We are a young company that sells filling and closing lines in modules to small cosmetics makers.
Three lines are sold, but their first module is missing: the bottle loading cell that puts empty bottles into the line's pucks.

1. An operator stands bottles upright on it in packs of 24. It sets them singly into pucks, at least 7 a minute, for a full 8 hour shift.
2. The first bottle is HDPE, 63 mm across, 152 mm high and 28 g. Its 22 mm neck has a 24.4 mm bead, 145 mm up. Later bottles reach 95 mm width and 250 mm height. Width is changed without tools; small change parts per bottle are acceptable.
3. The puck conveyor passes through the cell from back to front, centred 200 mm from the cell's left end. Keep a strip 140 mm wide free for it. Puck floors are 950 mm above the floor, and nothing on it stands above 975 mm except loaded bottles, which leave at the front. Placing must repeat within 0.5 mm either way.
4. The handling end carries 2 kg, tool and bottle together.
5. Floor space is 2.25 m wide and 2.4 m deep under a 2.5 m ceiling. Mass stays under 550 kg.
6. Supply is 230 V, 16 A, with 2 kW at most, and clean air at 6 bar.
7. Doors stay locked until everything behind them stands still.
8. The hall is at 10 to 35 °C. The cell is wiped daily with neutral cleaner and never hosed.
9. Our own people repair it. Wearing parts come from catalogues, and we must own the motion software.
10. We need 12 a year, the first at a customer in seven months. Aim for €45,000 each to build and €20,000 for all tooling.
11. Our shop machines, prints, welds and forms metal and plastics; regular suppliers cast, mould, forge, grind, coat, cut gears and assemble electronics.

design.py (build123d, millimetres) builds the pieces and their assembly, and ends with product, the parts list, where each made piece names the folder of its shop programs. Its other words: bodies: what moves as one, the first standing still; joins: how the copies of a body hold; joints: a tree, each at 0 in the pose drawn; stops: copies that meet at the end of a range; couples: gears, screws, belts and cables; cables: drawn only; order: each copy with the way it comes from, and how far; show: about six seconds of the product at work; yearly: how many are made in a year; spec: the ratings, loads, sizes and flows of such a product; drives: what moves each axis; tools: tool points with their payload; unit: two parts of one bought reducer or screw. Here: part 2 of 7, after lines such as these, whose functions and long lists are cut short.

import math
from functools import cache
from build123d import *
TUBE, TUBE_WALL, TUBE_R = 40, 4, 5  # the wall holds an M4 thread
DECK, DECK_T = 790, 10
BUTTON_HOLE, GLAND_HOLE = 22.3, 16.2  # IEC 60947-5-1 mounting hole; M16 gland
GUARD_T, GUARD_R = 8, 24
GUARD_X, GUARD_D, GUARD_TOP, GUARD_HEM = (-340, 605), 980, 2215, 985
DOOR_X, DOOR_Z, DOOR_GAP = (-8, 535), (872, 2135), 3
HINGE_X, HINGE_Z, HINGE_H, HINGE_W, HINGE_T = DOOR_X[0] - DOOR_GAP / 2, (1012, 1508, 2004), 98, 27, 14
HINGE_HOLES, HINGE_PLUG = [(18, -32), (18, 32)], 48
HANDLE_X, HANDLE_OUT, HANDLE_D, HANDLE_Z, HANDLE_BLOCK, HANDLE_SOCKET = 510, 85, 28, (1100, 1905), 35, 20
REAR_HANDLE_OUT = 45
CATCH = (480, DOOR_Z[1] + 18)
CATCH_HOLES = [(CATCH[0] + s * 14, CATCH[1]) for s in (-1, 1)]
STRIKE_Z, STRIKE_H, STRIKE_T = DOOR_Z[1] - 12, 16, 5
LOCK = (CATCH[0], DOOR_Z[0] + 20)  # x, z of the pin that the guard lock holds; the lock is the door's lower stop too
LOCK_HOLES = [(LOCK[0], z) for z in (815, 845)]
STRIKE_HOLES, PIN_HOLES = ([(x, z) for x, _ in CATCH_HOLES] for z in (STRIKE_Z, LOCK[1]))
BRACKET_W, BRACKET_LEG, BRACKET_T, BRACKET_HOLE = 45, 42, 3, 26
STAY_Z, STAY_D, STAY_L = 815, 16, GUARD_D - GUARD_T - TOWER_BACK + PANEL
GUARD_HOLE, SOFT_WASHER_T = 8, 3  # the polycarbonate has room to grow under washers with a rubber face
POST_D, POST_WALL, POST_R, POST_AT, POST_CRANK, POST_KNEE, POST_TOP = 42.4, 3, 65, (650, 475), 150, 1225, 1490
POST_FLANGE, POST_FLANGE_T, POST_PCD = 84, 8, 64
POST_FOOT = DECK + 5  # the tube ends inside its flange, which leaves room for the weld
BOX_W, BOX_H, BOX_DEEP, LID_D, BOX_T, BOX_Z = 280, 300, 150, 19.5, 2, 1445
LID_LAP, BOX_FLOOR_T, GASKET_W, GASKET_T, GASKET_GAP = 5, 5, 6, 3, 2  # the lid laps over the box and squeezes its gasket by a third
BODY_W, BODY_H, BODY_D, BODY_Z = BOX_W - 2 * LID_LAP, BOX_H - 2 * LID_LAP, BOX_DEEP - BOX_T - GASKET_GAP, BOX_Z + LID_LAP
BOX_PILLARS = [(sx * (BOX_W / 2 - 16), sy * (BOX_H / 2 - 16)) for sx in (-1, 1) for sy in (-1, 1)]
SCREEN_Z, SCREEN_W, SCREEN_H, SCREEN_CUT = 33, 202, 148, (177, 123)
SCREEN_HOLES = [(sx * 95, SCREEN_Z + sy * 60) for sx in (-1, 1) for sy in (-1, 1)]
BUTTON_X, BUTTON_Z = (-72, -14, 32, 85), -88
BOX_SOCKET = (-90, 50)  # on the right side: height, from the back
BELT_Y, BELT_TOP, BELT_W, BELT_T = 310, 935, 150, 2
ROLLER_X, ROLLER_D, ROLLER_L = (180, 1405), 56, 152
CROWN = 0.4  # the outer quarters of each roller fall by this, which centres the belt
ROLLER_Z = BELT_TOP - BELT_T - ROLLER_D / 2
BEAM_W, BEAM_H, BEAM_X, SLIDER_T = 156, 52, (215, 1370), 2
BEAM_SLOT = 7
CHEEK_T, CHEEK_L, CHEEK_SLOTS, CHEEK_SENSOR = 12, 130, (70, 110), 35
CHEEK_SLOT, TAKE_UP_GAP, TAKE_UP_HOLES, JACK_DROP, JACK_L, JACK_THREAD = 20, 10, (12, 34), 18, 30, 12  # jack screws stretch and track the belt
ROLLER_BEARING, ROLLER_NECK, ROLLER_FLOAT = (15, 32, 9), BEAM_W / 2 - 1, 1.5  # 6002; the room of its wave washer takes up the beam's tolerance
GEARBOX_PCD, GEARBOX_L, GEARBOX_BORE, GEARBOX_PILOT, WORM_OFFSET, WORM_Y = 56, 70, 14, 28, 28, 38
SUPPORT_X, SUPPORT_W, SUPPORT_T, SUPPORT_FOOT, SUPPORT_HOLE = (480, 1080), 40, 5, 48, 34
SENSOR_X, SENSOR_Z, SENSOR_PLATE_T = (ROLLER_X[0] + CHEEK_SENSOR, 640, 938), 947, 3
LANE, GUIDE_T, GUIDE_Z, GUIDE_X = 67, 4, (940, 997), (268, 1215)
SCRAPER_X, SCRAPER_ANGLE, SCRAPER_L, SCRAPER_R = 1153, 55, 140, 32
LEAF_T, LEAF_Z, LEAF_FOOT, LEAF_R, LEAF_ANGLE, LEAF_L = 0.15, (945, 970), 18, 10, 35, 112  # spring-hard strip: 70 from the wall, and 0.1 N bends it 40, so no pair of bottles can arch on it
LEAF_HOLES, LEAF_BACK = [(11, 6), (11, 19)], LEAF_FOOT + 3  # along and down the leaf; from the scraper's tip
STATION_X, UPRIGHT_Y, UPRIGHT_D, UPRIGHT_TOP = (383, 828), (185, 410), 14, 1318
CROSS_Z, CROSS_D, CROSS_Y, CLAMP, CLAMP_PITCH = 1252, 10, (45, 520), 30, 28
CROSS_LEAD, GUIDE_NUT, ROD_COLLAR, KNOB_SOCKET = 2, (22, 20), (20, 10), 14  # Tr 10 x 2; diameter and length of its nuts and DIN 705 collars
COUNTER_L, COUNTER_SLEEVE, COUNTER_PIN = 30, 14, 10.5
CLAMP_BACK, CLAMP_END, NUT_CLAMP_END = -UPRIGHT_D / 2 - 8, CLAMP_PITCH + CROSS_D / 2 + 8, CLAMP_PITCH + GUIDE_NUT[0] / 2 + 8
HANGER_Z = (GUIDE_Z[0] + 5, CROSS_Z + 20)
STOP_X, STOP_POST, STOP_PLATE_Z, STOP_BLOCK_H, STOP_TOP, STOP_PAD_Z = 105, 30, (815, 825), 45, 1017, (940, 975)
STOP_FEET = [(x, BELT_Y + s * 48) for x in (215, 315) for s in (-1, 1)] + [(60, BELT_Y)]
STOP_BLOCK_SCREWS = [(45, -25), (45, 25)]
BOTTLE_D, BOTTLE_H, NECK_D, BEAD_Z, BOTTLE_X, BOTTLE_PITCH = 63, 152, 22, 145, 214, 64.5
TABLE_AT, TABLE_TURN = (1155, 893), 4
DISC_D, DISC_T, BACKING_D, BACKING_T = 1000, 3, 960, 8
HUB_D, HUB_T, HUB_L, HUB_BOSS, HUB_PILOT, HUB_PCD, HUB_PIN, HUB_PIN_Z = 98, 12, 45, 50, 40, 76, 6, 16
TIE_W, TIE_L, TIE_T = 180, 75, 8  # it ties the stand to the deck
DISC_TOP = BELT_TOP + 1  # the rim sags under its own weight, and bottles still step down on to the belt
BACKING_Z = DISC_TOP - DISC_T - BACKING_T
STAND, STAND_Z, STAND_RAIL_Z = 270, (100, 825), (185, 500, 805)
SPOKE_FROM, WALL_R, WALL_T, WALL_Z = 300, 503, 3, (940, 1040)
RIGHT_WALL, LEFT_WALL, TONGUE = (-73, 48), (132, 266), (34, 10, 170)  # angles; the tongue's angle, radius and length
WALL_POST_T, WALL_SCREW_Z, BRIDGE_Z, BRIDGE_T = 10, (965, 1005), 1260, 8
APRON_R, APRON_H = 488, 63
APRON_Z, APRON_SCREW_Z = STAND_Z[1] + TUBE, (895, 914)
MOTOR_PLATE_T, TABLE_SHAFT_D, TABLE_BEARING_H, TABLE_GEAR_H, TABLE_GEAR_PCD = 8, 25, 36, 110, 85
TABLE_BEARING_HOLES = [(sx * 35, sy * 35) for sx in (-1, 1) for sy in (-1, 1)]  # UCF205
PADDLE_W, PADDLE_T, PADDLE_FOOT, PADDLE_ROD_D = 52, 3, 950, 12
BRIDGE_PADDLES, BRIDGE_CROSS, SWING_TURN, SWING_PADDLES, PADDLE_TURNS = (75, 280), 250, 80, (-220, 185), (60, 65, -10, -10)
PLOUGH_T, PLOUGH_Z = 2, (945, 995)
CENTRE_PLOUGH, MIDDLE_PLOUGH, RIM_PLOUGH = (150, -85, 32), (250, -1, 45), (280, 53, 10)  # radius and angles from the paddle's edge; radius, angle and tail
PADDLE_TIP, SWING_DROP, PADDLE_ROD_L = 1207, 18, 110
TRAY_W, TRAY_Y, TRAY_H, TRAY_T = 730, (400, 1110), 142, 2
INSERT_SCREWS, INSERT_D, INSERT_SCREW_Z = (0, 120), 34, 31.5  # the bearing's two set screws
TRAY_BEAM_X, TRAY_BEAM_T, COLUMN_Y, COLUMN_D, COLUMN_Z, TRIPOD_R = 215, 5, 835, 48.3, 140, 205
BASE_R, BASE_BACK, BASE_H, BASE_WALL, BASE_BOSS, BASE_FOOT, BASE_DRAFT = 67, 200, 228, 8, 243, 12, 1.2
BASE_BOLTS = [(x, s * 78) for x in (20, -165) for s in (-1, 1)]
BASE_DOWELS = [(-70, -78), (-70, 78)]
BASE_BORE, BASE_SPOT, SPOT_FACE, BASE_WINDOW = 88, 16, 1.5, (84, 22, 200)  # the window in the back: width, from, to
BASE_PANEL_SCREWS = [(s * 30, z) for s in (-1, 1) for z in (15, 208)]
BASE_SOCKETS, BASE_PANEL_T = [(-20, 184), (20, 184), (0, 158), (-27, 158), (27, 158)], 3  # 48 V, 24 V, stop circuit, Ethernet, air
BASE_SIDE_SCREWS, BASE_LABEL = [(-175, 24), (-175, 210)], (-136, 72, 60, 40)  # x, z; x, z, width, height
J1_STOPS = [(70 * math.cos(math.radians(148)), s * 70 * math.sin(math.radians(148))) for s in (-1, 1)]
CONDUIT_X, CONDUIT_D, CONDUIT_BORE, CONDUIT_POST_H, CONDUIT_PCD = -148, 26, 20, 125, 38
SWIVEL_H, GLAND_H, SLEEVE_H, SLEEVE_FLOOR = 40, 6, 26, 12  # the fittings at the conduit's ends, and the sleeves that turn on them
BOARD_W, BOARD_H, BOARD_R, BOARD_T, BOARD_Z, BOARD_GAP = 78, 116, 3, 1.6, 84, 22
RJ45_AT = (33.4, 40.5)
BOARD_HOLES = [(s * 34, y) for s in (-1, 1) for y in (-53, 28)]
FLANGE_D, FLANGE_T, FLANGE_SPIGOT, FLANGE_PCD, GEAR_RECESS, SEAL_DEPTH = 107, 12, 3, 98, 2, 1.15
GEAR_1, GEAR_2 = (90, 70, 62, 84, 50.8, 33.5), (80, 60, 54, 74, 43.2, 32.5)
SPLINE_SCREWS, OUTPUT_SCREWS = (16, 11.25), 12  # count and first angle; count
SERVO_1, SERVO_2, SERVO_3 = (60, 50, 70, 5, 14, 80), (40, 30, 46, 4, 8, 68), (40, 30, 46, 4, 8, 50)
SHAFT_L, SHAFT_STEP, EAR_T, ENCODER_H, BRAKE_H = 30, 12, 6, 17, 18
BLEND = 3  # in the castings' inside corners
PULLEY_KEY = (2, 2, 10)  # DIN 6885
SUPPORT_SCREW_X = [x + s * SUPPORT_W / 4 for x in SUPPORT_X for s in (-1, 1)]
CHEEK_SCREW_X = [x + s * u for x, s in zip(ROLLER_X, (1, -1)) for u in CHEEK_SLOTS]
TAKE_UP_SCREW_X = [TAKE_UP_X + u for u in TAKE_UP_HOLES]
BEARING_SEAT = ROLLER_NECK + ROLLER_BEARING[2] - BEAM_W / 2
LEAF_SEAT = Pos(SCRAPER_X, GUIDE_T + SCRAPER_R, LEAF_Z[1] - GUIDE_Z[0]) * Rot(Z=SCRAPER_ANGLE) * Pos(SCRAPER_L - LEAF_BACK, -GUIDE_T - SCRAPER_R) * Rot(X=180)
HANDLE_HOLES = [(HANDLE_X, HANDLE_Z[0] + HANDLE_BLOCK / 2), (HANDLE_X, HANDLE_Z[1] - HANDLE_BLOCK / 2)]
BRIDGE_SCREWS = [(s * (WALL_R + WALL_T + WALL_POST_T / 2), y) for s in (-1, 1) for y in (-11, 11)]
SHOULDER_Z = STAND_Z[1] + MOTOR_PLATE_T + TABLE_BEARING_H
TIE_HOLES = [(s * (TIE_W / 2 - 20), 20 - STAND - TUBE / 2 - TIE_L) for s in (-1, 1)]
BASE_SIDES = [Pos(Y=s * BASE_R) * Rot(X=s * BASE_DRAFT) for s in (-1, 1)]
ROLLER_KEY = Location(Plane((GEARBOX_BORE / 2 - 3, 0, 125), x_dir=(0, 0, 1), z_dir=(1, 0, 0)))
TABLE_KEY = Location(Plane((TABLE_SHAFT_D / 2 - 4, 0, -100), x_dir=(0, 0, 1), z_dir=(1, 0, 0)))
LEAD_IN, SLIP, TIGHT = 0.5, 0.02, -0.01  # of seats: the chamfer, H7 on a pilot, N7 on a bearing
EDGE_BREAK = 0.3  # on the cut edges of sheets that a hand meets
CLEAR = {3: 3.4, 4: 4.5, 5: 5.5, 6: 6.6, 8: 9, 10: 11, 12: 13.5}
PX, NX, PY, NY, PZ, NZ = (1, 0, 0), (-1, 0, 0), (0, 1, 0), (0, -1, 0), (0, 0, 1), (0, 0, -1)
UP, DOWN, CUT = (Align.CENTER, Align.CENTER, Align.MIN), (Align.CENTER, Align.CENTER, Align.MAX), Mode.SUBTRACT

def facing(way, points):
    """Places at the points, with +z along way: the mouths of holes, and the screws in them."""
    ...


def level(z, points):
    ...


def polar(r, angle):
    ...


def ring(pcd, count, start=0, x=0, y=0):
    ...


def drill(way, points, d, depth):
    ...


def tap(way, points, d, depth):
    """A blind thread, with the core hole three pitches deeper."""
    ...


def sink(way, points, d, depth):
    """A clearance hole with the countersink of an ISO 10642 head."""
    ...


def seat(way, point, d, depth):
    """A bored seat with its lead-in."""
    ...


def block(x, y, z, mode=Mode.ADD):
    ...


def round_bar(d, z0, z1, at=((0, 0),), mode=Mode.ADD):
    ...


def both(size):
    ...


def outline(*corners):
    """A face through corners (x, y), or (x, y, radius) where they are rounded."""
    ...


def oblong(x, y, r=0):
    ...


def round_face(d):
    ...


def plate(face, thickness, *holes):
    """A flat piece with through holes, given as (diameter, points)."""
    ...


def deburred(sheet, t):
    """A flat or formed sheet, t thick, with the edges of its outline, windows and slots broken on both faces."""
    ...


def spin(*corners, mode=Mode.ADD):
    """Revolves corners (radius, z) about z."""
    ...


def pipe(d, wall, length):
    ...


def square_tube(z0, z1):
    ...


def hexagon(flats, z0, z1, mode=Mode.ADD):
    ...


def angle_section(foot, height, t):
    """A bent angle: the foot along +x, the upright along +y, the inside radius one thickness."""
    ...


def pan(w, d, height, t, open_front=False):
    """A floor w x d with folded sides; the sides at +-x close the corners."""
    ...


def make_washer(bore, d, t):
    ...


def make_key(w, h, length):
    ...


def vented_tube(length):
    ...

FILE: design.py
def make_guard_roof():
    return plate(outline((GUARD_X[0], 0), (GUARD_X[1], 0, GUARD_R), (GUARD_X[1], GUARD_D), (GUARD_X[0], GUARD_D)), GUARD_T)


def door_leaf(holes):
    hinges = [(HINGE_X + u, z + v) for z in HINGE_Z for u, v in HINGE_HOLES]
    return plate(oblong(DOOR_X, DOOR_Z, 20), GUARD_T, (GUARD_HOLE, hinges), (GUARD_HOLE + 3, HANDLE_HOLES), (GUARD_HOLE - 3, holes))


def make_door():
    return door_leaf(PIN_HOLES + STRIKE_HOLES)


def make_rear_door():
    return door_leaf(PIN_HOLES)


@cache
def make_hinge_leaf(side, plug=False):
    """The pin is the z axis; the leaf lies on y = HINGE_T, toward +x for side 1, which has the middle knuckle."""
    with BuildPart() as leaf:
        extrude(outline((side * 7.3, 0), (side * HINGE_W, 0, 4), (side * HINGE_W, HINGE_T), (side * 7.3, HINGE_T)), HINGE_H / 2, both=True)
        for z in [both(40)] if side > 0 else [(-HINGE_H / 2, -20.1), (20.1, HINGE_H / 2)]:
            round_bar(14, *z)
            block((0, side * 8), (0, 7), z)
        round_bar(6.06 if side > 0 else 6, *both(HINGE_H), mode=CUT if side > 0 else Mode.ADD)
        drill(PY, [(side * u, HINGE_T, v) for u, v in HINGE_HOLES], 6, 10)
        if plug:  # M12, of the safety contacts
            for d, z0, z1 in ((11, 0, 6), (13.5, 6, 18), (12.5, 18, 36), (8, 36, HINGE_PLUG)):
                round_bar(d, -HINGE_H / 2 - z0, -HINGE_H / 2 - z1, [(side * HINGE_HOLES[0][0], HINGE_T / 2)])
    return leaf.part


def handle_block(out):
    r = HANDLE_D / 2 + 4
    with BuildPart() as end:
        with BuildSketch():
            Circle(r)
            Rectangle(2 * r, out, align=(Align.CENTER, Align.MIN))
        extrude(amount=HANDLE_BLOCK)
        drill(PZ, [(0, 0, HANDLE_BLOCK)], HANDLE_D + 0.1, HANDLE_SOCKET)
        tap(PY, [(0, out, HANDLE_BLOCK / 2)], 8, 18)
    return end.part


@cache
def make_handle_block():
    return handle_block(HANDLE_OUT)


@cache
def make_rear_handle_block():
    return handle_block(REAR_HANDLE_OUT)


@cache
def make_handle_tube():
    return pipe(HANDLE_D, 1.5, HANDLE_Z[1] - HANDLE_Z[0] - 2 * (HANDLE_BLOCK - HANDLE_SOCKET))


def make_door_catch():
    with BuildPart() as catch:
        extrude(oblong(both(44), (STRIKE_Z - STRIKE_H / 2 - CATCH[1], 8), 4), 12)
        block(both(44), (-50, DOOR_Z[1] + DOOR_GAP - CATCH[1]), (0, STRIKE_T), CUT)
        drill(NZ, [(x - CATCH[0], 0, 0) for x, _ in CATCH_HOLES], 6, 10)
    return catch.part


def make_door_strike():  # a magnetic grade of stainless steel
    return plate(oblong(both(44), both(STRIKE_H), 3), STRIKE_T, (4, [(x - CATCH[0], 0) for x, _ in STRIKE_HOLES]))


@cache
def make_guard_lock():
    """It lies on the wall under the door, and its head reaches up behind the door's pin."""
    with BuildPart() as lock:
        extrude(oblong(both(44), (DECK + 10 - LOCK[1], 14), 4), 25)
        block(both(44), (DOOR_Z[0] - DOOR_GAP - LOCK[1], 14), (0, STRIKE_T), CUT)
        seat(NZ, (0, 0, STRIKE_T), 12, 16)
        drill(NZ, [(0, z - LOCK[1], 0) for _, z in LOCK_HOLES], 6, 10)
    return lock.part


@cache
def make_lock_pin():
    with BuildPart() as pin:
        add(make_door_strike())
        spin((0, STRIKE_T), (2.5, STRIKE_T), (2.5, 13), (4, 13), (4, 16), (2, 19), (0, 19))
    return pin.part


@cache
def make_guard_bracket():
    with BuildPart() as bracket:
        extrude(Plane.XZ * angle_section(BRACKET_LEG, BRACKET_LEG, BRACKET_T), BRACKET_W / 2, both=True)
        drill(PZ, [(BRACKET_HOLE, 0, BRACKET_T)], CLEAR[6], BRACKET_T)
        drill(NX, [(0, 0, BRACKET_HOLE)], CLEAR[6], BRACKET_T)
    return bracket.part


@cache
def make_guard_stay():
    with BuildPart() as stay:
        round_bar(STAY_D, 0, STAY_L)
        tap(PZ, [(0, 0, STAY_L)], 6, 18)
        tap(NZ, [(0, 0, 0)], 6, 18)
    return stay.part


# ================================================================ operator box
def make_box_post():
    knee = POST_KNEE - POST_FOOT
    with BuildPart() as crank:
        with BuildLine(Plane.XZ):
            FilletPolyline((0, 0), (0, knee), (POST_CRANK, knee + POST_CRANK), (POST_CRANK, POST_TOP - POST_FOOT), radius=POST_R)
        with BuildSketch():
            Circle(POST_D / 2)
            Circle(POST_D / 2 - POST_WALL, mode=CUT)
        sweep()
    return crank.part


@cache
def make_post_flange():
    return plate(round_face(POST_FLANGE), POST_FLANGE_T, (POST_D + 0.2, [(0, 0)]), (6, ring(POST_PCD, 4, 45)))


def make_operator_box():
    """Back and sides; roof and floor are welded in all round."""
    x, t = BODY_W / 2, BOX_T
    with BuildPart() as box:
        extrude(Plane.XZ * outline((-x, BODY_D), (-x, 0, 2 * t), (x, 0, 2 * t), (x, BODY_D), (x - t, BODY_D), (x - t, t, t), (t - x, t, t), (t - x, BODY_D)), BODY_H / 2, both=True)
        drill(NZ, level(0, BOX_PILLARS), CLEAR[4], t)
        drill(PX, [(x, *BOX_SOCKET)], BUTTON_HOLE, t)
    return deburred(box.part, t)


def box_end():
    """About the post's axis."""
    x, back, front = BODY_W / 2 - BOX_T, BOX_DEEP / 2 - BOX_T, BOX_DEEP / 2 - BODY_D
    return outline((-x, front), (x, front), (x, back, BOX_T), (-x, back, BOX_T))


def make_box_roof():
    return plate(box_end(), BOX_T)


def make_box_floor():  # it takes the post's moment to the walls of the box
    return plate(box_end(), BOX_FLOOR_T, (POST_D + 1.6, [(0, 0)]), (CLEAR[6], ring(POST_PCD, 4, 45)))


def make_lid_gasket():
    w, h = BOX_W - 4 * BOX_T, BOX_H - 4 * BOX_T
    with BuildPart() as gasket:
        block(both(w), both(h), (0, GASKET_T))
        block(both(w - 2 * GASKET_W), both(h - 2 * GASKET_W), (0, GASKET_T), CUT)
    return gasket.part


@cache
def make_legend_plate():
    with BuildPart() as holder:
        add(plate(oblong(both(30), (-15, 40), 3), 1, (BUTTON_HOLE, [(0, 0)])))
        extrude(oblong(both(32), (21, 40), 2), 2.5)
    return holder.part


def lid_pan():
    """Its outer face is z = 0, so that x runs to the viewer's left."""
    with BuildPart() as lid:
        pan(BOX_W, BOX_H, LID_D, BOX_T)
        drill(NZ, level(0, BOX_PILLARS + SCREEN_HOLES), CLEAR[4], BOX_T)
        drill(NZ, [(-x, BUTTON_Z, 0) for x in BUTTON_X], BUTTON_HOLE, BOX_T)
        extrude(Pos(0, SCREEN_Z) * oblong(both(SCREEN_CUT[0]), both(SCREEN_CUT[1]), 2), BOX_T, mode=CUT)
    return lid.part


def make_operator_lid():
    with BuildPart() as lid:
        add(lid_pan())
        chamfer(lid.edges().group_by(Axis.Z)[-1].filter_by(lambda e: e.length > 2 * BOX_T), EDGE_BREAK)  # the rim
    return lid.part


@cache
def make_box_pillar():
    length = BOX_DEEP - 2 * BOX_T
    with BuildPart() as pillar:
        round_bar(10, 0, length)
        tap(PZ, [(0, 0, length)], 4, 9)
        tap(NZ, [(0, 0, 0)], 4, 9)
    return pillar.part


def make_touch_panel():
    with BuildPart() as panel:
        extrude(oblong(both(SCREEN_W), both(SCREEN_H), 4), 8)
        block(both(SCREEN_CUT[0] - 1), both(SCREEN_CUT[1] - 1), (-36, 0))
        block(both(154), both(88), (7, 8), CUT)
        drill(PZ, [(-90, y, 8) for y in (-48, -12, 40)], 5, 0.6)  # lamps
        drill(NZ, [(x, y - SCREEN_Z, 0) for x, y in SCREEN_HOLES], 4, 6.8)
    return panel.part


def make_touch_glass():
    return plate(oblong(both(154), both(88)), 0.8)


# ================================================================ conveyor
BEAM_OUTLINE = [(s * y, s * z) for s in (1, -1) for y, z in [
    (BEAM_W / 2, -BEAM_H / 2), (BEAM_W / 2, -4), (BEAM_W / 2 - 2, -4), (BEAM_W / 2 - 2, -8), (BEAM_W / 2 - BEAM_SLOT, -8),
    (BEAM_W / 2 - BEAM_SLOT, 8), (BEAM_W / 2 - 2, 8), (BEAM_W / 2 - 2, 4), (BEAM_W / 2, 4), (BEAM_W / 2, BEAM_H / 2)]]
BEAM_WEB = 9
BEAM_ROOMS = [[(s * y, z) for y, z in ((1.5, -23), (BEAM_W / 2 - BEAM_SLOT - BEAM_WEB, -23), (BEAM_W / 2 - BEAM_SLOT - BEAM_WEB, 23), (1.5, 23))] for s in (1, -1)]


def make_beam():
    with BuildPart() as beam:
        extrude(Plane.YZ.offset(BEAM_X[0]) * outline(*BEAM_OUTLINE), BEAM_X[1] - BEAM_X[0])
        for room in BEAM_ROOMS:
            extrude(Plane.YZ.offset(BEAM_X[0]) * outline(*room), BEAM_X[1] - BEAM_X[0], mode=CUT)
        for s in (-1, 1):
            holes = CHEEK_SCREW_X + TAKE_UP_SCREW_X + SUPPORT_SCREW_X + list(SENSOR_X[1:]) * (s < 0)
            drill((0, s, 0), [(x, s * (BEAM_W / 2 - BEAM_SLOT), 0) for x in holes], 6, BEAM_WEB)
    return beam.part


def transfer_corner():
    """What lies between the belt's edge and the disc, cut clear of the disc."""
    block((1190, 1340), (BELT_Y + BEAM_W / 2, 440), (0, SLIDER_T))
    round_bar(DISC_D + 4, 0, SLIDER_T, [TABLE_AT], CUT)


def make_slider_plate():
    with BuildPart() as slider:
        block(BEAM_X, (BELT_Y - BEAM_W / 2, BELT_Y + BEAM_W / 2), (0, SLIDER_T))
        transfer_corner()
    return deburred(slider.part, SLIDER_T)


def make_transfer_plate():
    with BuildPart() as corner:
        transfer_corner()
    return corner.part


def cheek(head, room):
    """The roller's axis is z, the beam lies against z = CHEEK_T."""
    with BuildSketch() as side:
        Circle(head / 2)
        Rectangle(CHEEK_L, BEAM_H, align=(Align.MIN, Align.CENTER))
        if head > BEAM_H:
            fillet(side.vertices().filter_by_position(Axis.X, 1, head / 2 - 1), 12)
        with Locations(*[(x, 0) for x in CHEEK_SLOTS]):
            SlotOverall(CHEEK_SLOT, CLEAR[6], mode=CUT)
    extrude(side.sketch, CHEEK_T)
    seat(PZ, (0, 0, CHEEK_T), ROLLER_BEARING[1] + (SLIP if room else TIGHT), BEARING_SEAT + room)


@cache
def make_cheek():
    with BuildPart() as side:
        cheek(BEAM_H, ROLLER_FLOAT)
        drill(PZ, [(0, 0, CHEEK_T)], 25, CHEEK_T)
        drill(PZ, [(CHEEK_SENSOR, 0, CHEEK_T)], 6, CHEEK_T)
    return side.part


def make_drive_cheek():
    with BuildPart() as side:
        cheek(74, 0)
        seat(PZ, (0, 0, CHEEK_T - BEARING_SEAT), GEARBOX_PILOT + SLIP, CHEEK_T - BEARING_SEAT)  # the gearbox's pilot, bored in line with the bearing
        drill(PZ, level(CHEEK_T, ring(GEARBOX_PCD, 4, 45)), 5, CHEEK_T)
    return side.part


@cache
def make_take_up():
    """Its jack screw pushes the tail cheek toward -x."""
    end, low = TAKE_UP_HOLES[1] + 10, -JACK_DROP - 8
    with BuildPart() as lug:
        extrude(outline((0, low, 2), (JACK_THREAD, low, 2), (JACK_THREAD, -9, 5), (end, -9, 3), (end, 9, 3), (0, 9, 3)), CHEEK_T)
        drill(PZ, [(x, 0, CHEEK_T) for x in TAKE_UP_HOLES], CLEAR[6], CHEEK_T)
        drill(NX, [(0, -JACK_DROP, CHEEK_T / 2)], 6, JACK_THREAD + 1)
    return lug.part


def roller(stub):
    r, half, neck = ROLLER_D / 2, ROLLER_L / 2, ROLLER_NECK
    journal, end = ROLLER_BEARING[0] / 2 + 0.003, neck + ROLLER_BEARING[2] + 1  # k5
    low = [(0, -end), (journal - 0.5, -end), (journal, 0.5 - end), (journal, -neck), (9.5, -neck), (9.5, -half), (r - CROWN - 1, -half), (r - CROWN, 1 - half), (r, -half / 2)]
    high = [(x, -z) for x, z in low[::-1]]
    if stub:
        tip, d = BEAM_W / 2 + CHEEK_T + stub, GEARBOX_BORE / 2 - 0.01
        high = high[:-2] + [(d, end), (d, tip - 0.5), (d - 0.5, tip), (0, tip)]
    spin(*low, *high)


def make_tail_roller():
    with BuildPart() as drum:
        roller(0)
    return drum.part


def make_drive_roller():
    with BuildPart() as drum:
        roller(GEARBOX_L - 2)
        with Locations(ROLLER_KEY):  # DIN 6885 keyway
            add(make_key(5, 5, 25), mode=CUT)
    return drum.part


def make_belt():  # stretched by 0.3 %, it follows the crown; it is drawn flat
    with BuildPart() as band:
        with BuildSketch(Plane.XZ):
            SlotCenterToCenter(ROLLER_X[1] - ROLLER_X[0], ROLLER_D + 2 * BELT_T)
            SlotCenterToCenter(ROLLER_X[1] - ROLLER_X[0], ROLLER_D, mode=CUT)
        extrude(amount=BELT_W / 2, both=True)
    return band.part


def make_worm_housing(size, pilot=0):
    """The mounting face is z = 0 and the output's axis z; the worm lies along y. One with a pilot is screwed on from outside."""
    d, length, pcd, first, screw, sleeve, offset, height, neck = size
    with BuildPart() as case:
        spin((0, 0), (d / 2, 0), (d / 2, 9), (d / 2 - 7, 11), (d / 2 - 7, 16), (d / 2, 18), (d / 2, length, 4), (d / 2 - 10, length), (d / 2 - 10, length - 2), (0, length - 2))
        with Locations(*facing(NY, [(-offset, 0.4 * d, height)])):
            Cylinder(0.23 * d, neck + 0.4 * d, align=UP)
        with Locations(*facing(NY, [(-offset, -neck, height)])):
            Cylinder(0.53 * d, 8, align=DOWN)
            with Locations((0, 0, 1)):
                Cylinder(4.55, neck + 20, align=DOWN, mode=CUT)
        if pilot:
            spin((0, 0), (pilot / 2, 0), (pilot / 2, -2), (pilot / 2 - LEAD_IN, -2.5), (0, -2.5))
            drill(PZ, level(length, ring(pcd, 4, first)), CLEAR[screw], length)
            drill(PZ, level(length, ring(pcd, 4, first)), 2 * screw, 2)
        round_bar(sleeve + 0.1, -3, length, mode=CUT)
        round_bar(2 * offset - 9.2, height - 8.1, height + 8.1, mode=CUT)
        drill(NZ, level(0, ring(pcd, 4, first)), screw, 9)
        drill(PZ, level(length, ring(d - 12, 4 if pilot else 6)), 3.5, 3)
    return case.part


def make_worm_wheel(size, bore, key):
    _, length, _, _, _, sleeve, offset, height, _ = size
    with BuildPart() as wheel:
        round_bar(sleeve, 0.5, length - 1)
        round_bar(2 * offset - 9.4, height - 8, height + 8)
        round_bar(bore, 0, length, mode=CUT)
        block((0, bore / 2 + 0.45 * key), both(key), (0, length), CUT)
    return wheel.part


def make_finned_motor(d, length):
    """An IEC motor: the flange is z = 0, the finned case runs to -z, the terminal box faces +y."""
    r = d / 2
    with BuildPart() as motor:
        spin((0, 0), (0.66 * r, 0), (0.66 * r, -8), (r - 3, -16, 6), (r - 3, -30), (r - 9, -30), (r - 9, -length), (0, -length))
        with Locations((0, 0, -length)):
            with PolarLocations(r - 5.5, 24):
                Box(11, 3, length - 30, align=UP)
        extrude(Plane.XZ.offset(12 - r) * oblong(both(66), (-100, -28), 6), -42)
        round_bar(9.1, -30, 0, mode=CUT)
        round_bar(r + 0.6, -length + 12, -30, mode=CUT)
    return motor.part


def make_motor_rotor(d, length, reach):
    with BuildPart() as rotor:
        round_bar(9, -31, reach)
        round_bar(d / 2, -length + 12.1, -30.1)
    return rotor.part


def make_motor_cowl(d):
    r = d / 2
    with BuildPart() as cowl:
        spin((0, 0), (r, 0), (r, -22), (r - 2, -24), (r - 2, -58, 12), (0, -58))
        spin((0, -1), (r - 1.5, -1), (r - 3.5, -24), (r - 3.5, -56.5, 11), (0, -56.5), mode=CUT)
        drill(NZ, level(-58, ring(0.55 * d, 12) + ring(0.3 * d, 6)), 9, 2)
    return cowl.part


@cache
def make_support():
    top = ROLLER_Z - DECK + 20
    with BuildPart() as leg:
        extrude(Plane.XZ * angle_section(SUPPORT_FOOT, top, SUPPORT_T), SUPPORT_W / 2, both=True)
        drill(PZ, [(SUPPORT_HOLE, y, SUPPORT_T) for y in both(SUPPORT_W / 2)], CLEAR[6], SUPPORT_T)
        drill(NX, [(0, y, ROLLER_Z - DECK) for y in both(SUPPORT_W / 2)], CLEAR[6], SUPPORT_T)
    return leg.part


@cache
def make_sensor_plate():
    rise = SENSOR_Z - ROLLER_Z
    return plate(oblong(both(28), (-16, rise + 13), 6), SENSOR_PLATE_T, (CLEAR[6], [(0, 0)]), (12.2, [(0, rise)]))


@cache
def make_photocell():
    with BuildPart() as cell:
        round_bar(12, -12, 0)
        spin((0, 0), (10, 0), (10, 22, 4), (4, 22), (4, 30), (0, 30))
    return cell.part


def make_front_guide():
    with BuildPart() as guide:
        extrude(oblong(GUIDE_X, GUIDE_Z, 6), GUIDE_T)
        for x in SENSOR_X[1:]:
            extrude(oblong((x - 8, x + 8), (GUIDE_Z[0] - 10, SENSOR_Z + 8), 5), GUIDE_T, mode=CUT)
    return deburred(guide.part, GUIDE_T)


def kinked(x, t, height, radius, angle, length):
    """A strip on edge along x that bends toward y at its end."""
    block(x, (0, t), (0, height))
    end, hinge = Plane.YZ.offset(x[1]) * oblong((0, t), (0, height)), Axis((x[1], t + radius, 0), PZ)
    revolve(end, hinge, angle)
    extrude(end.rotate(hinge, angle), length)


def make_rear_guide():
    """Its end reaches over the disc and peels the bottles off."""
    with BuildPart() as guide:
        kinked((GUIDE_X[0], SCRAPER_X), GUIDE_T, GUIDE_Z[1] - GUIDE_Z[0], SCRAPER_R, SCRAPER_ANGLE, SCRAPER_L)
        drill((*polar(1, SCRAPER_ANGLE - 90), 0), [(LEAF_SEAT * Pos(x, 0, z)).position for x, z in LEAF_HOLES], 3, GUIDE_T)
    return deburred(guide.part, GUIDE_T)


def make_scraper_leaf():
    with BuildPart() as leaf:
        kinked((0, LEAF_FOOT), LEAF_T, LEAF_Z[1] - LEAF_Z[0], LEAF_R, LEAF_ANGLE, LEAF_L)
        drill(PY, [(x, LEAF_T, z) for x, z in LEAF_HOLES], CLEAR[3], LEAF_T)
    return leaf.part


@cache
def make_upright():
    with BuildPart() as rod:
        round_bar(UPRIGHT_D, 0, UPRIGHT_TOP - DECK)
        tap(NZ, [(0, 0, 0)], 8, 18)
    return rod.part


@cache
def make_hanger():
    with BuildPart() as rod:
        round_bar(UPRIGHT_D, 0, HANGER_Z[1] - HANGER_Z[0])
    return rod.part


@cache
def make_cross_rod():
    """Its front half has a right-hand thread and its rear half a left-hand one, so that the lane stays on the belt's middle."""
    with BuildPart() as rod:
        round_bar(CROSS_D, -KNOB_SOCKET, CROSS_Y[1] - CROSS_Y[0])
        chamfer(rod.edges().filter_by(GeomType.CIRCLE), 1)
    return rod.part


@cache
def make_guide_nut():
    return make_washer(CROSS_D + 0.05, GUIDE_NUT[0] - 0.04, GUIDE_NUT[1])  # h9


def rod_clamp(end, bore):
    """A set screw holds it on an upright rod; the bore lies across it."""
    extrude(Pos(Z=-CLAMP / 2) * oblong((CLAMP_BACK, end), both(CLAMP), 4), CLAMP)
    drill(PZ, [(0, 0, CLAMP / 2)], UPRIGHT_D + 0.1, CLAMP)
    drill(PY, [(CLAMP_PITCH, CLAMP / 2, 0)], bore, CLAMP)
    drill(NX, [(CLAMP_BACK, 0, 0)], 6, 11)


@cache
def make_cross_clamp():
    """The cross rod turns in it."""
    with BuildPart() as clamp:
        rod_clamp(CLAMP_END, CROSS_D + 0.1)
        drill(NY, [(CLAMP_PITCH, -CLAMP / 2, COUNTER_PIN)], 4.2, 7)
    return clamp.part


@cache
def make_nut_clamp():
    with BuildPart() as clamp:
        rod_clamp(NUT_CLAMP_END, GUIDE_NUT[0])
        drill(PX, [(NUT_CLAMP_END, 0, 0)], 6, 11)
    return clamp.part


@cache
def make_rod_knob():
    with BuildPart() as knob:
        spin((0, -6), (9, -6), (9, 6), (16, 10), (16, 24, 3), (11.5, 24), (11.5, 23), (11, 23), (11, 24), (0, 24))  # with the seam of its cap
        round_bar(5, 10, 24, ring(34, 8), CUT)
        round_bar(CROSS_D + SLIP, -6, KNOB_SOCKET, mode=CUT)
        drill(PX, [(9, 0, 0)], 4, 6)
    return knob.part


@cache
def make_position_counter():
    """Its pin stands in the clamp behind it; its sleeve turns with the cross rod."""
    with BuildPart() as counter:
        extrude(oblong(both(32), (-20, 28), 6), COUNTER_L)
        round_bar(4, -5, 0, [(0, COUNTER_PIN)])
        block(both(22), (15, 23), (COUNTER_L - 1, COUNTER_L), CUT)  # window
        round_bar(COUNTER_SLEEVE + 0.1, 0, COUNTER_L, mode=CUT)
        round_bar(COUNTER_SLEEVE + 6.1, 9.95, 20.05, mode=CUT)
    return counter.part


@cache
def make_counter_sleeve():
    with BuildPart() as sleeve:
        round_bar(COUNTER_SLEEVE, 0.5, COUNTER_L + 1)
        round_bar(COUNTER_SLEEVE + 6, 10, 20)
        round_bar(18, COUNTER_L + 0.5, COUNTER_L + 8.5)
        round_bar(CROSS_D + SLIP, 0, COUNTER_L + 9, mode=CUT)
        drill(PX, [(9, 0, COUNTER_L + 4.5)], 4, 6)
    return sleeve.part


def make_rod_collar():
    with BuildPart() as collar:
        round_bar(ROD_COLLAR[0], 0, ROD_COLLAR[1])
        round_bar(CROSS_D + SLIP, 0, ROD_COLLAR[1], mode=CUT)
        drill(PX, [(ROD_COLLAR[0] / 2, 0, ROD_COLLAR[1] / 2)], 5, 7)
    return collar.part


def make_stop_plate():
    holes = [(STOP_X + x, BELT_Y + y) for x, y in STOP_BLOCK_SCREWS]
    return plate(oblong((45, 330), (BELT_Y - 62, BELT_Y + 62), 8), STOP_PLATE_Z[1] - STOP_PLATE_Z[0], (CLEAR[6], STOP_FEET + holes))


@cache
def make_stop_spacer():
    return pipe(12, 2.5, STOP_PLATE_Z[0] - DECK)


def make_stop_block():
    with BuildPart() as foot:
        extrude(oblong((-28, 72), both(80), 5), STOP_BLOCK_H)
        drill(NZ, [(0, 0, 0)], CLEAR[8], STOP_BLOCK_H)
        drill(NZ, [(0, 0, 0)], 15, 20)
        tap(NZ, level(0, STOP_BLOCK_SCREWS), 6, 14)
    return foot.part


def make_stop_post():
    foot = STOP_PLATE_Z[1] + STOP_BLOCK_H
    with BuildPart() as bar:
        block(both(STOP_POST), both(STOP_POST), (0, STOP_TOP - foot))
        tap(NZ, [(0, 0, 0)], 8, 18)
        drill(NX, [(-STOP_POST / 2, y, sum(STOP_PAD_Z) / 2 - foot) for y in both(16)], CLEAR[5], STOP_POST)
    return bar.part


def make_stop_pad():
    face, high = STOP_X + STOP_POST / 2, STOP_PAD_Z[1] - STOP_PAD_Z[0]
    with BuildPart() as pad:
        extrude(oblong((0, 76), both(LANE + 3), 3), high)
        round_bar(BOTTLE_D + 1, 0, high, [(BOTTLE_X - face, 0)], CUT)
        tap(NX, [(0, y, high / 2) for y in both(16)], 5, 18)
    return pad.part


@cache
def make_bottle():
    r, neck, wall = BOTTLE_D / 2, NECK_D / 2, 1
    with BuildPart() as bottle:
        spin((0, 0), (r, 0, 5), (r, 126, 8), (neck, 135, 2), (neck, BEAD_Z), (neck + 1.2, BEAD_Z), (neck + 1.2, BEAD_Z + 2), (neck, BEAD_Z + 3), (neck, BOTTLE_H), (neck - wall, BOTTLE_H), (neck - wall, 134.3, 3), (r - wall, 125.3, 7), (r - wall, wall, 4), (0, wall))
    return bottle.part


# ================================================================ rotary table
@cache
def make_stand_leg():
    with BuildPart() as leg:
        square_tube(0, STAND_Z[1] - STAND_Z[0])
    return leg.part


@cache
def make_stand_rail():
    return vented_tube(2 * STAND - TUBE)


@cache
def make_spoke():
    with BuildPart() as spoke:
        square_tube(SPOKE_FROM, WALL_R + WALL_T)
    return spoke.part


def make_motor_bed():
    with BuildPart() as bed:
        add(plate(oblong(both(2 * STAND + 20), both(180), 5), MOTOR_PLATE_T, (34, [(0, 0)]), (10, TABLE_BEARING_HOLES)))
        sink(PZ, level(MOTOR_PLATE_T, ring(TABLE_GEAR_PCD, 4)), 6, MOTOR_PLATE_T)
    return bed.part


def make_flange_bearing():
    with BuildPart() as housing:
        add(plate(oblong(both(95), both(95), 12), 13, (12, TABLE_BEARING_HOLES)))
        spin((0, 13), (35, 13), (32, 27), (0, 27))
        round_bar(34.1, 0, 27, mode=CUT)
        round_bar(44.1, 8.9, 23.1, mode=CUT)
    return housing.part


def make_bearing_insert():
    with BuildPart() as insert:
        round_bar(INSERT_D, 2, TABLE_BEARING_H)
        round_bar(44, 9, 23)
        round_bar(TABLE_SHAFT_D + SLIP, 0, TABLE_BEARING_H, mode=CUT)
        for angle in INSERT_SCREWS:
            drill((*polar(1, angle), 0), [(*polar(INSERT_D / 2, angle), INSERT_SCREW_Z)], 6, 6)
    return insert.part


def make_table_shaft():
    """z = 0 is the shoulder that rests on the bearing."""
    r, low, top = TABLE_SHAFT_D / 2, -TABLE_BEARING_H - MOTOR_PLATE_T - TABLE_GEAR_H + 2, DISC_TOP - SHOULDER_Z
    collar = BACKING_Z - HUB_L - SHOULDER_Z
    with BuildPart() as shaft:
        spin((0, low), (r - 1, low), (r, low + 1), (r, 0), (16, 0), (16, collar), (r, collar), (r, top - LEAD_IN), (r - LEAD_IN, top), (0, top))
        drill(PX, [(r, 0, collar + HUB_PIN_Z)], HUB_PIN, TABLE_SHAFT_D)
        with Locations(TABLE_KEY):  # DIN 6885 keyway
            add(make_key(8, 7, 40), mode=CUT)
    return shaft.part


def make_table_hub():
    """Bore, face and pilot are turned in one chucking, so that the disc runs true."""
    bore, pilot, top = TABLE_SHAFT_D / 2, HUB_PILOT / 2 - 0.1, HUB_L + BACKING_T + DISC_T
    with BuildPart() as hub:
        spin((bore, 0), (HUB_BOSS / 2, 0), (HUB_BOSS / 2, HUB_L - HUB_T), (HUB_D / 2, HUB_L - HUB_T), (HUB_D / 2, HUB_L), (pilot, HUB_L), (pilot, top - LEAD_IN), (pilot - LEAD_IN, top), (bore, top))
        drill(PZ, level(HUB_L, ring(HUB_PCD, 4, 45)), 8, HUB_T)
        drill(PX, [(HUB_BOSS / 2, 0, HUB_PIN_Z)], HUB_PIN, HUB_BOSS)
    return hub.part


def make_table_tie():
    x, root = TIE_W / 2, -STAND - TUBE / 2
    return plate(outline((-x, root), (-x, root - TIE_L, 10), (x, root - TIE_L, 10), (x, root)), TIE_T, (CLEAR[8], TIE_HOLES))


def make_disc_backing():
    return plate(round_face(BACKING_D), BACKING_T, (HUB_PILOT, [(0, 0)]), (CLEAR[8], ring(HUB_PCD, 4, 45)), (230, ring(600, 6)))


def make_disc():
    return deburred(plate(round_face(DISC_D), DISC_T, (HUB_PILOT, [(0, 0)]), (CLEAR[8], ring(HUB_PCD, 4, 45))), DISC_T)


def rolled(r, t, height, start, end):
    section = Plane.XZ * oblong((r, r + t), (0, height))
    revolve(section.rotate(Axis.Z, start), Axis.Z, end - start)
    return section.rotate(Axis.Z, start)


def wall_holes(angles):
    """Countersunk from inside, where the bottles slide."""
    for a in angles:
        sink((*polar(-1, a), 0), [(*polar(WALL_R - 0.05, a), z - WALL_Z[0]) for z in WALL_SCREW_Z], 4, WALL_T + 0.5)

def make_right_wall():
    """Its tongue leads the bottles out on to the belt."""
    angle, radius, length = TONGUE
    with BuildPart() as wall:
        end = rolled(WALL_R, WALL_T, WALL_Z[1] - WALL_Z[0], *RIGHT_WALL)
        hinge = Axis((*polar(WALL_R + WALL_T + radius, RIGHT_WALL[0]), 0), PZ)
        revolve(end, hinge, angle)
        extrude(end.rotate(hinge, angle), length, dir=(*polar(1, RIGHT_WALL[0] - 90 + angle), 0))
        wall_holes((-45, 45))
    return deburred(wall.part, WALL_T)


def make_left_wall():
    with BuildPart() as wall:
        rolled(WALL_R, WALL_T, WALL_Z[1] - WALL_Z[0], *LEFT_WALL)
        wall_holes((135, 225))
    return deburred(wall.part, WALL_T)


@cache
def make_apron():
    with BuildPart() as half:
        rolled(APRON_R, WALL_T, APRON_H, 0.1, 179.9)
        drill((*polar(1, 135), 0), [(*polar(APRON_R + WALL_T, 135), z - APRON_Z) for z in APRON_SCREW_Z], 4, WALL_T + 0.5)
    return deburred(half.part, WALL_T)


def wall_post(top):
    with BuildPart() as bar:
        block((0, WALL_POST_T), both(TUBE), (0, top - STAND_Z[1]))
        drill(PX, [(WALL_POST_T, 0, z - STAND_Z[1]) for z in WALL_SCREW_Z], CLEAR[4], WALL_POST_T)
        if top == BRIDGE_Z:
            drill(PX, [(WALL_POST_T, 0, z - STAND_Z[1]) for z in APRON_SCREW_Z], CLEAR[4], WALL_POST_T)
            tap(PZ, [(WALL_POST_T / 2, y, top - STAND_Z[1]) for y in both(22)], 5, 11)
    return bar.part


@cache
def make_wall_post():
    return wall_post(WALL_Z[1] - 15)


@cache
def make_bridge_post():
    return wall_post(BRIDGE_Z)


def make_bridge():
    return deburred(plate(oblong(both(2 * (WALL_R + WALL_T + WALL_POST_T) + 8), both(TUBE), 3), BRIDGE_T, (CLEAR[5], BRIDGE_SCREWS), (CLEAR[6], [(x, 0) for x in (*BRIDGE_PADDLES, BRIDGE_CROSS)])), BRIDGE_T)


def make_swing_bar():
    return deburred(plate(oblong((SWING_PADDLES[0] - 14, SWING_PADDLES[1] + 14), both(26), 6), BRIDGE_T, (CLEAR[6], [(x, 0) for x in SWING_PADDLES]), (6, [(0, 0)])), BRIDGE_T)


def make_swing_spacer():
    return pipe(12, 2.5, SWING_DROP - BRIDGE_T)


@cache
def make_paddle_rod():
    with BuildPart() as rod:
        round_bar(PADDLE_ROD_D, -PADDLE_ROD_L, 0)
        tap(PZ, [(0, 0, 0)], 6, 12)
    return rod.part


@cache
def make_paddle():
    w, length = PADDLE_W / 2, PADDLE_TIP - SWING_DROP - PADDLE_FOOT
    return plate(outline((0, 2, 10), (-w, -24, 10), (-w, -length, 6), (w, -length, 6), (w, -24, 10)), PADDLE_T)


def plough(radius, start, end):
    with BuildPart() as strip:
        rolled(radius, PLOUGH_T, PLOUGH_Z[1] - PLOUGH_Z[0], start, end)
    return strip.part


def make_centre_plough():
    return plough(*CENTRE_PLOUGH)


def make_middle_plough():
    return plough(*MIDDLE_PLOUGH)


def make_rim_plough():
    with BuildPart() as strip:
        kinked((0, PADDLE_W), PLOUGH_T, PLOUGH_Z[1] - PLOUGH_Z[0], *RIM_PLOUGH)
    return strip.part


def tray_pan():
    length = TRAY_Y[1] - TRAY_Y[0]
    with BuildPart() as tray:
        pan(TRAY_W, length, TRAY_H, TRAY_T, open_front=True)
        round_bar(2 * WALL_R, 0, TRAY_T, [(0, -sum(TRAY_Y) / 2)], CUT)
    return tray.part


def make_tray():
    return deburred(tray_pan(), TRAY_T)


@cache
def make_tray_beam():
    low, top, start, rise = STAND_Z[1], DISC_TOP - TRAY_T, STAND - 10, 475
    return deburred(plate(outline((start, low), (COLUMN_Y + 60, low), (TRAY_Y[1] - 20, top - 45), (TRAY_Y[1] - 20, top), (rise, top), (rise, low + 36, 8), (start, low + 36)), TRAY_BEAM_T), TRAY_BEAM_T)


def make_tray_brace():
    """A V of two struts with a tie, from the column to both beams."""
    x, between, top, low = TRAY_BEAM_X + 15, TRAY_BEAM_X - TRAY_BEAM_T / 2, STAND_Z[1], 420
    with BuildPart() as brace:
        extrude(outline((-22, low), (22, low), (x, top - 20), (x, top), (-x, top), (-x, top - 20)), TRAY_BEAM_T)
        block((-between, between), (top, top + 60), (0, TRAY_BEAM_T))
        extrude(outline((0, low + 50, 8), (x - 52, top - 35, 8), (52 - x, top - 35, 8)), TRAY_BEAM_T, mode=CUT)
    return deburred(brace.part, TRAY_BEAM_T)


def make_tray_column():
    return pipe(COLUMN_D, 2, STAND_Z[1] - COLUMN_Z)


def make_tripod():
    with BuildPart() as tripod:
        round_bar(76, COLUMN_Z - 15, 225)
        leg = Plane.XZ * outline((20, 215), (130, 185, 120), (TRIPOD_R + 16, 90, 12), (TRIPOD_R + 16, 55), (TRIPOD_R - 20, 55), (115, 130, 90), (20, 140))
        for a in (90, 210, 330):
            extrude(leg.rotate(Axis.Z, a), 17, both=True)
            round_bar(16, 15, 55, [polar(TRIPOD_R, a)])
            with Locations((*polar(TRIPOD_R, a), 0)):
                Cone(32, 20, 18, align=UP)
        round_bar(COLUMN_D, COLUMN_Z, 225, mode=CUT)
    return tripod.part


# ================================================================ arm: base
def base_plan(r, back, corner):
    face = Face(Wire([Edge.make_three_point_arc((0, -r), (r, 0), (0, r)), *Wire.make_polygon([(0, r), (-back, r), (-back, -r), (0, -r)], close=False).edges()]))
    return face.fillet_2d(corner, face.vertices().sort_by(Axis.X)[:2])


def base_body(stock=0):
    """The outside of the base as it leaves the sand; stock is added to the faces that are machined."""
    with BuildPart() as shell:
        extrude(base_plan(BASE_R, BASE_BACK + 5.8, 14), BASE_H, taper=BASE_DRAFT)
        fillet(shell.faces().sort_by(Axis.Z)[-1].edges(), 7)
        extrude(oblong((-BASE_BACK + 15, 40), both(180), 14), BASE_FOOT + SPOT_FACE, taper=2)
        fillet(shell.edges(Select.NEW), BLEND)
        extrude(Pos(Z=BASE_H - 4) * base_plan(56, 76, 22), BASE_BOSS - BASE_H + 4 + stock, taper=3)
        fillet(shell.edges(Select.NEW), BLEND)
        extrude(Pos(CONDUIT_X, 0, BASE_H - 1) * round_face(54), 3 + stock, taper=5)
        fillet(shell.edges(Select.NEW), 2)
        if stock:
            extrude(shell.faces().sort_by(Axis.Z)[0], stock, dir=NZ)
    return shell.part


def base_room():
    with BuildPart() as room:
        extrude(Pos(Z=-3) * base_plan(BASE_R - BASE_WALL, BASE_BACK - 6, 9), BASE_H - 3, taper=BASE_DRAFT + 0.1)
        fillet(room.faces().sort_by(Axis.Z)[-1].edges(), 4)
        extrude(Pos(Z=BASE_H - 7) * round_face(BASE_BORE - 6), BASE_BOSS - BASE_H + 25, taper=2)
    return room.part


def base_side_mouths():
    return [side * at for side, way in zip(BASE_SIDES, (NY, PY)) for at in facing(way, [(x, 0, z) for x, z in BASE_SIDE_SCREWS])]


def make_base():
    w, low, high = BASE_WINDOW
    with BuildPart() as base:
        add(base_body())
        add(base_room(), mode=CUT)
        block((-BASE_BACK - 10, -BASE_BACK), both(200), (0, BASE_H), CUT)
        extrude(Plane.YZ.offset(-BASE_BACK) * oblong(both(w), (low, high), 7), 18, mode=CUT)
        drill(NX, [(-BASE_BACK, y, z) for y, z in BASE_PANEL_SCREWS], 4, 16)
        with Locations(*base_side_mouths()):  # for cable clips; screws shut them
            Cylinder(2, BASE_WALL + 1, align=DOWN, mode=CUT)
        seat(PZ, (0, 0, BASE_BOSS), BASE_BORE, BASE_BOSS - BASE_H + 8)
        tap(PZ, level(BASE_BOSS, ring(FLANGE_PCD, 6)), 4, 10)
        tap(PZ, level(BASE_BOSS, J1_STOPS), 8, 12)
        drill(PZ, [(CONDUIT_X, 0, BASE_H + 2)], CONDUIT_BORE, 10)
        drill(PZ, level(BASE_H + 2, ring(CONDUIT_PCD, 3, 0, CONDUIT_X)), 4, 10)
        drill(PZ, level(BASE_FOOT, BASE_BOLTS), CLEAR[8], BASE_FOOT)
        drill(PZ, level(BASE_FOOT + SPOT_FACE, BASE_BOLTS), BASE_SPOT, SPOT_FACE)
        drill(NZ, level(0, BASE_DOWELS), 8.05, BASE_FOOT + SPOT_FACE)
    return base.part


def make_base_panel():
    boards = [(x, BOARD_Z + y) for x, y in BOARD_HOLES]
    return plate(oblong(both(100), (7, 216), 6), BASE_PANEL_T, (CLEAR[4], BASE_PANEL_SCREWS), (BUTTON_HOLE, BASE_SOCKETS[:1]), (GLAND_HOLE, BASE_SOCKETS[1:]), (3, boards))


def make_base_label():
    return plate(oblong(both(BASE_LABEL[2]), both(BASE_LABEL[3]), 3), 1)


@cache
def make_panel_socket(d=16, flats=19):
    """A bulkhead socket with its straight plug, or the air inlet of that size; the thread points to -z."""
    with BuildPart() as socket:
        hexagon(flats, 0, 4)
        round_bar(d, -12, 18)
    return socket.part


@cache
def make_amplifier_board():
    return plate(oblong(both(BOARD_W), both(BOARD_H), BOARD_R), BOARD_T, (3.2, BOARD_HOLES))


def make_control_board():
    x, y = RJ45_AT
    return plate(oblong(both(BOARD_W), both(BOARD_H), BOARD_R), BOARD_T, (3.2, BOARD_HOLES), (3.25, [(x + 1.27, y + 6.36), (x - 10.15, y + 6.36)]))  # the RJ45 socket's pegs


@cache
def make_standoff(stud):
    with BuildPart() as pillar:
        hexagon(5.5, 0, BOARD_GAP)
        round_bar(3, -stud, 0)
        drill(PZ, [(0, 0, BOARD_GAP)], 3, 8)
    return pillar.part


def make_conduit_post():
    r, bore = CONDUIT_D / 2, CONDUIT_BORE / 2
    with BuildPart() as stack:
        spin((bore, 0), (24, 0), (24, 5), (r, 5), (r, CONDUIT_POST_H - 12), (12, CONDUIT_POST_H - 12), (12, CONDUIT_POST_H - 0.5), (11.5, CONDUIT_POST_H), (bore, CONDUIT_POST_H))
        drill(PZ, level(5, ring(CONDUIT_PCD, 3)), CLEAR[4], 5)
    return stack.part


def journal(z, play=0):
    """The corners of the collared journal on which a conduit's sleeve turns."""
    return [(12.5 + play, z + play), (12.5 + play, z + 6 - play), (13.5 + play, z + 6 - play), (13.5 + play, z + 10 + play), (CONDUIT_BORE / 2, z + 10 + play)]


def make_conduit_swivel():
    with BuildPart() as swivel:
        spin((12.03, 0), (15, 0), (16, 2), (16, SWIVEL_H), *journal(SWIVEL_H), (CONDUIT_BORE / 2, 12), (12.03, 12))
        for s in (-1, 1):
            drill((0, s, 0), [(0, s * 16, 6)], 3, 5)
    return swivel.part


@cache
def make_conduit_sleeve():
    r = CONDUIT_D / 2 + 0.1
    with BuildPart() as sleeve:
        spin(*journal(0, 0.05), (CONDUIT_BORE / 2, SLEEVE_FLOOR), (r, SLEEVE_FLOOR), (r, SLEEVE_H), (15, SLEEVE_H), (16, SLEEVE_H - 4), (16, 0.05))
    return sleeve.part


def make_motor_flange():
    floor, pilot = FLANGE_T - GEAR_RECESS, SERVO_1[1] / 2 + 0.01
    spigot, spline, groove = BASE_BORE / 2 - 0.02, GEAR_1[1] / 2 + 0.01, 27.5
    with BuildPart() as flange:
        spin((12.5, 0.5), (pilot, 0.5), (pilot, 0.5 - FLANGE_SPIGOT), (pilot + 0.5, -FLANGE_SPIGOT), (spigot - 0.5, -FLANGE_SPIGOT), (spigot, 0.5 - FLANGE_SPIGOT), (spigot, 0),
             (FLANGE_D / 2, 0), (FLANGE_D / 2, FLANGE_T), (spline + 0.5, FLANGE_T), (spline, FLANGE_T - 0.5), (spline, floor), (groove, floor), (groove, floor - SEAL_DEPTH), (12.5, floor - SEAL_DEPTH))
        drill(NZ, level(0, ring(FLANGE_PCD, 6)), CLEAR[4], FLANGE_T)
        drill(NZ, level(-FLANGE_SPIGOT, ring(GEAR_1[2], *SPLINE_SCREWS)), CLEAR[3], floor + FLANGE_SPIGOT)
        drill(NZ, level(-FLANGE_SPIGOT, ring(GEAR_1[2], *SPLINE_SCREWS)), 6, 3.5)
        tap(NZ, level(-FLANGE_SPIGOT, ring(SERVO_1[2], 4, 45)), 5, 7.5)
    return flange.part


# ================================================================ arm: servo motors and strain wave units
def servo_holes(size):
    return ring(size[2], 4 if size[0] > 40 else 2, 45)


@cache
def make_servo_case(size):
    """The flange is z = 0, the shaft points to +z."""
    side, pilot, pcd, screw, shaft, length = size
    with BuildPart() as case:
        extrude(oblong(both(side), both(side), side / 10), length, dir=NZ)
        round_bar(2 * screw + 0.5, -length, -EAR_T, ring(pcd, 4, 45) + ring(pcd + 2 * screw, 4, 45), CUT)
        round_bar(pilot, 0, 2.5)
        drill(PZ, level(0, servo_holes(size)), CLEAR[screw], EAR_T)
        round_bar(shaft + 3.06, -length, 2.5, mode=CUT)
        round_bar(side / 2 + 0.6, 10 - length, -10, mode=CUT)
    return case.part


@cache
def make_servo_rotor(size, for_reducer):
    """With its key; the shaft for a reducer has a shoulder and a tapped end too."""
    side, _, _, _, shaft, length = size
    end = SHAFT_L if for_reducer else SHAFT_L - 5
    with BuildPart() as rotor:
        round_bar(side / 2, 10.05 - length, -10.05)
        round_bar(shaft + 3, 0.5 - length, SHAFT_STEP if for_reducer else 3)
        round_bar(shaft, 0, end)
        if for_reducer:
            block((0, 0.64 * shaft), both(0.36 * shaft), (SHAFT_STEP + 1, end - 2))
            drill(PZ, [(0, 0, end)], 5 if shaft > 8 else 3, 12)
        else:
            block((-shaft / 2 - 0.8, 0), both(PULLEY_KEY[0]), (8, end - 2))
    return rotor.part


@cache
def make_servo_stack(size, height, socket):
    """The brake or the encoder on the back of a motor."""
    side, _, pcd, screw, _, _ = size
    with BuildPart() as cap:
        extrude(oblong(both(side - 1), both(side - 1), side / 10), height, dir=NZ)
        round_bar(2 * screw + 0.5, -height, 0, ring(pcd, 4, 45) + ring(pcd + 2 * screw, 4, 45), CUT)
        if socket:
            block((-side / 2 - 5, 0), both(14), (3 - height, -3))
    return cap.part


@cache
def make_circular_spline(size):
    """With the inner ring of the crossed roller bearing; it seats on z = 0."""
    _, spline, pcd, _, flex, length = size
    with BuildPart() as fixed:
        spin((flex / 2 + 0.05, 0), (spline / 2, 0), (spline / 2, 16), (spline / 2 + 3, 19), (spline / 2, 22), (spline / 2, length - 4), (flex / 2 + 0.05, length - 4))
        drill(NZ, level(0, ring(pcd, *SPLINE_SCREWS)), 3, 9)
    return fixed.part


@cache
def make_flexspline(size):
    """With the outer ring of the crossed roller bearing, whose face is the output."""
    outside, spline, _, pcd, flex, length = size
    r, bore = spline / 2 + 0.05, flex / 2 - 0.8
    with BuildPart() as output:
        spin((bore, 1), (flex / 2, 1), (flex / 2, length - 3.5), (r, length - 3.5), (r, 22), (r + 3, 19), (r, 16), (r, 11), (outside / 2, 11), (outside / 2, length), (bore, length))
        drill(PZ, level(length, ring(pcd, OUTPUT_SCREWS)), 3, 10)
    return output.part
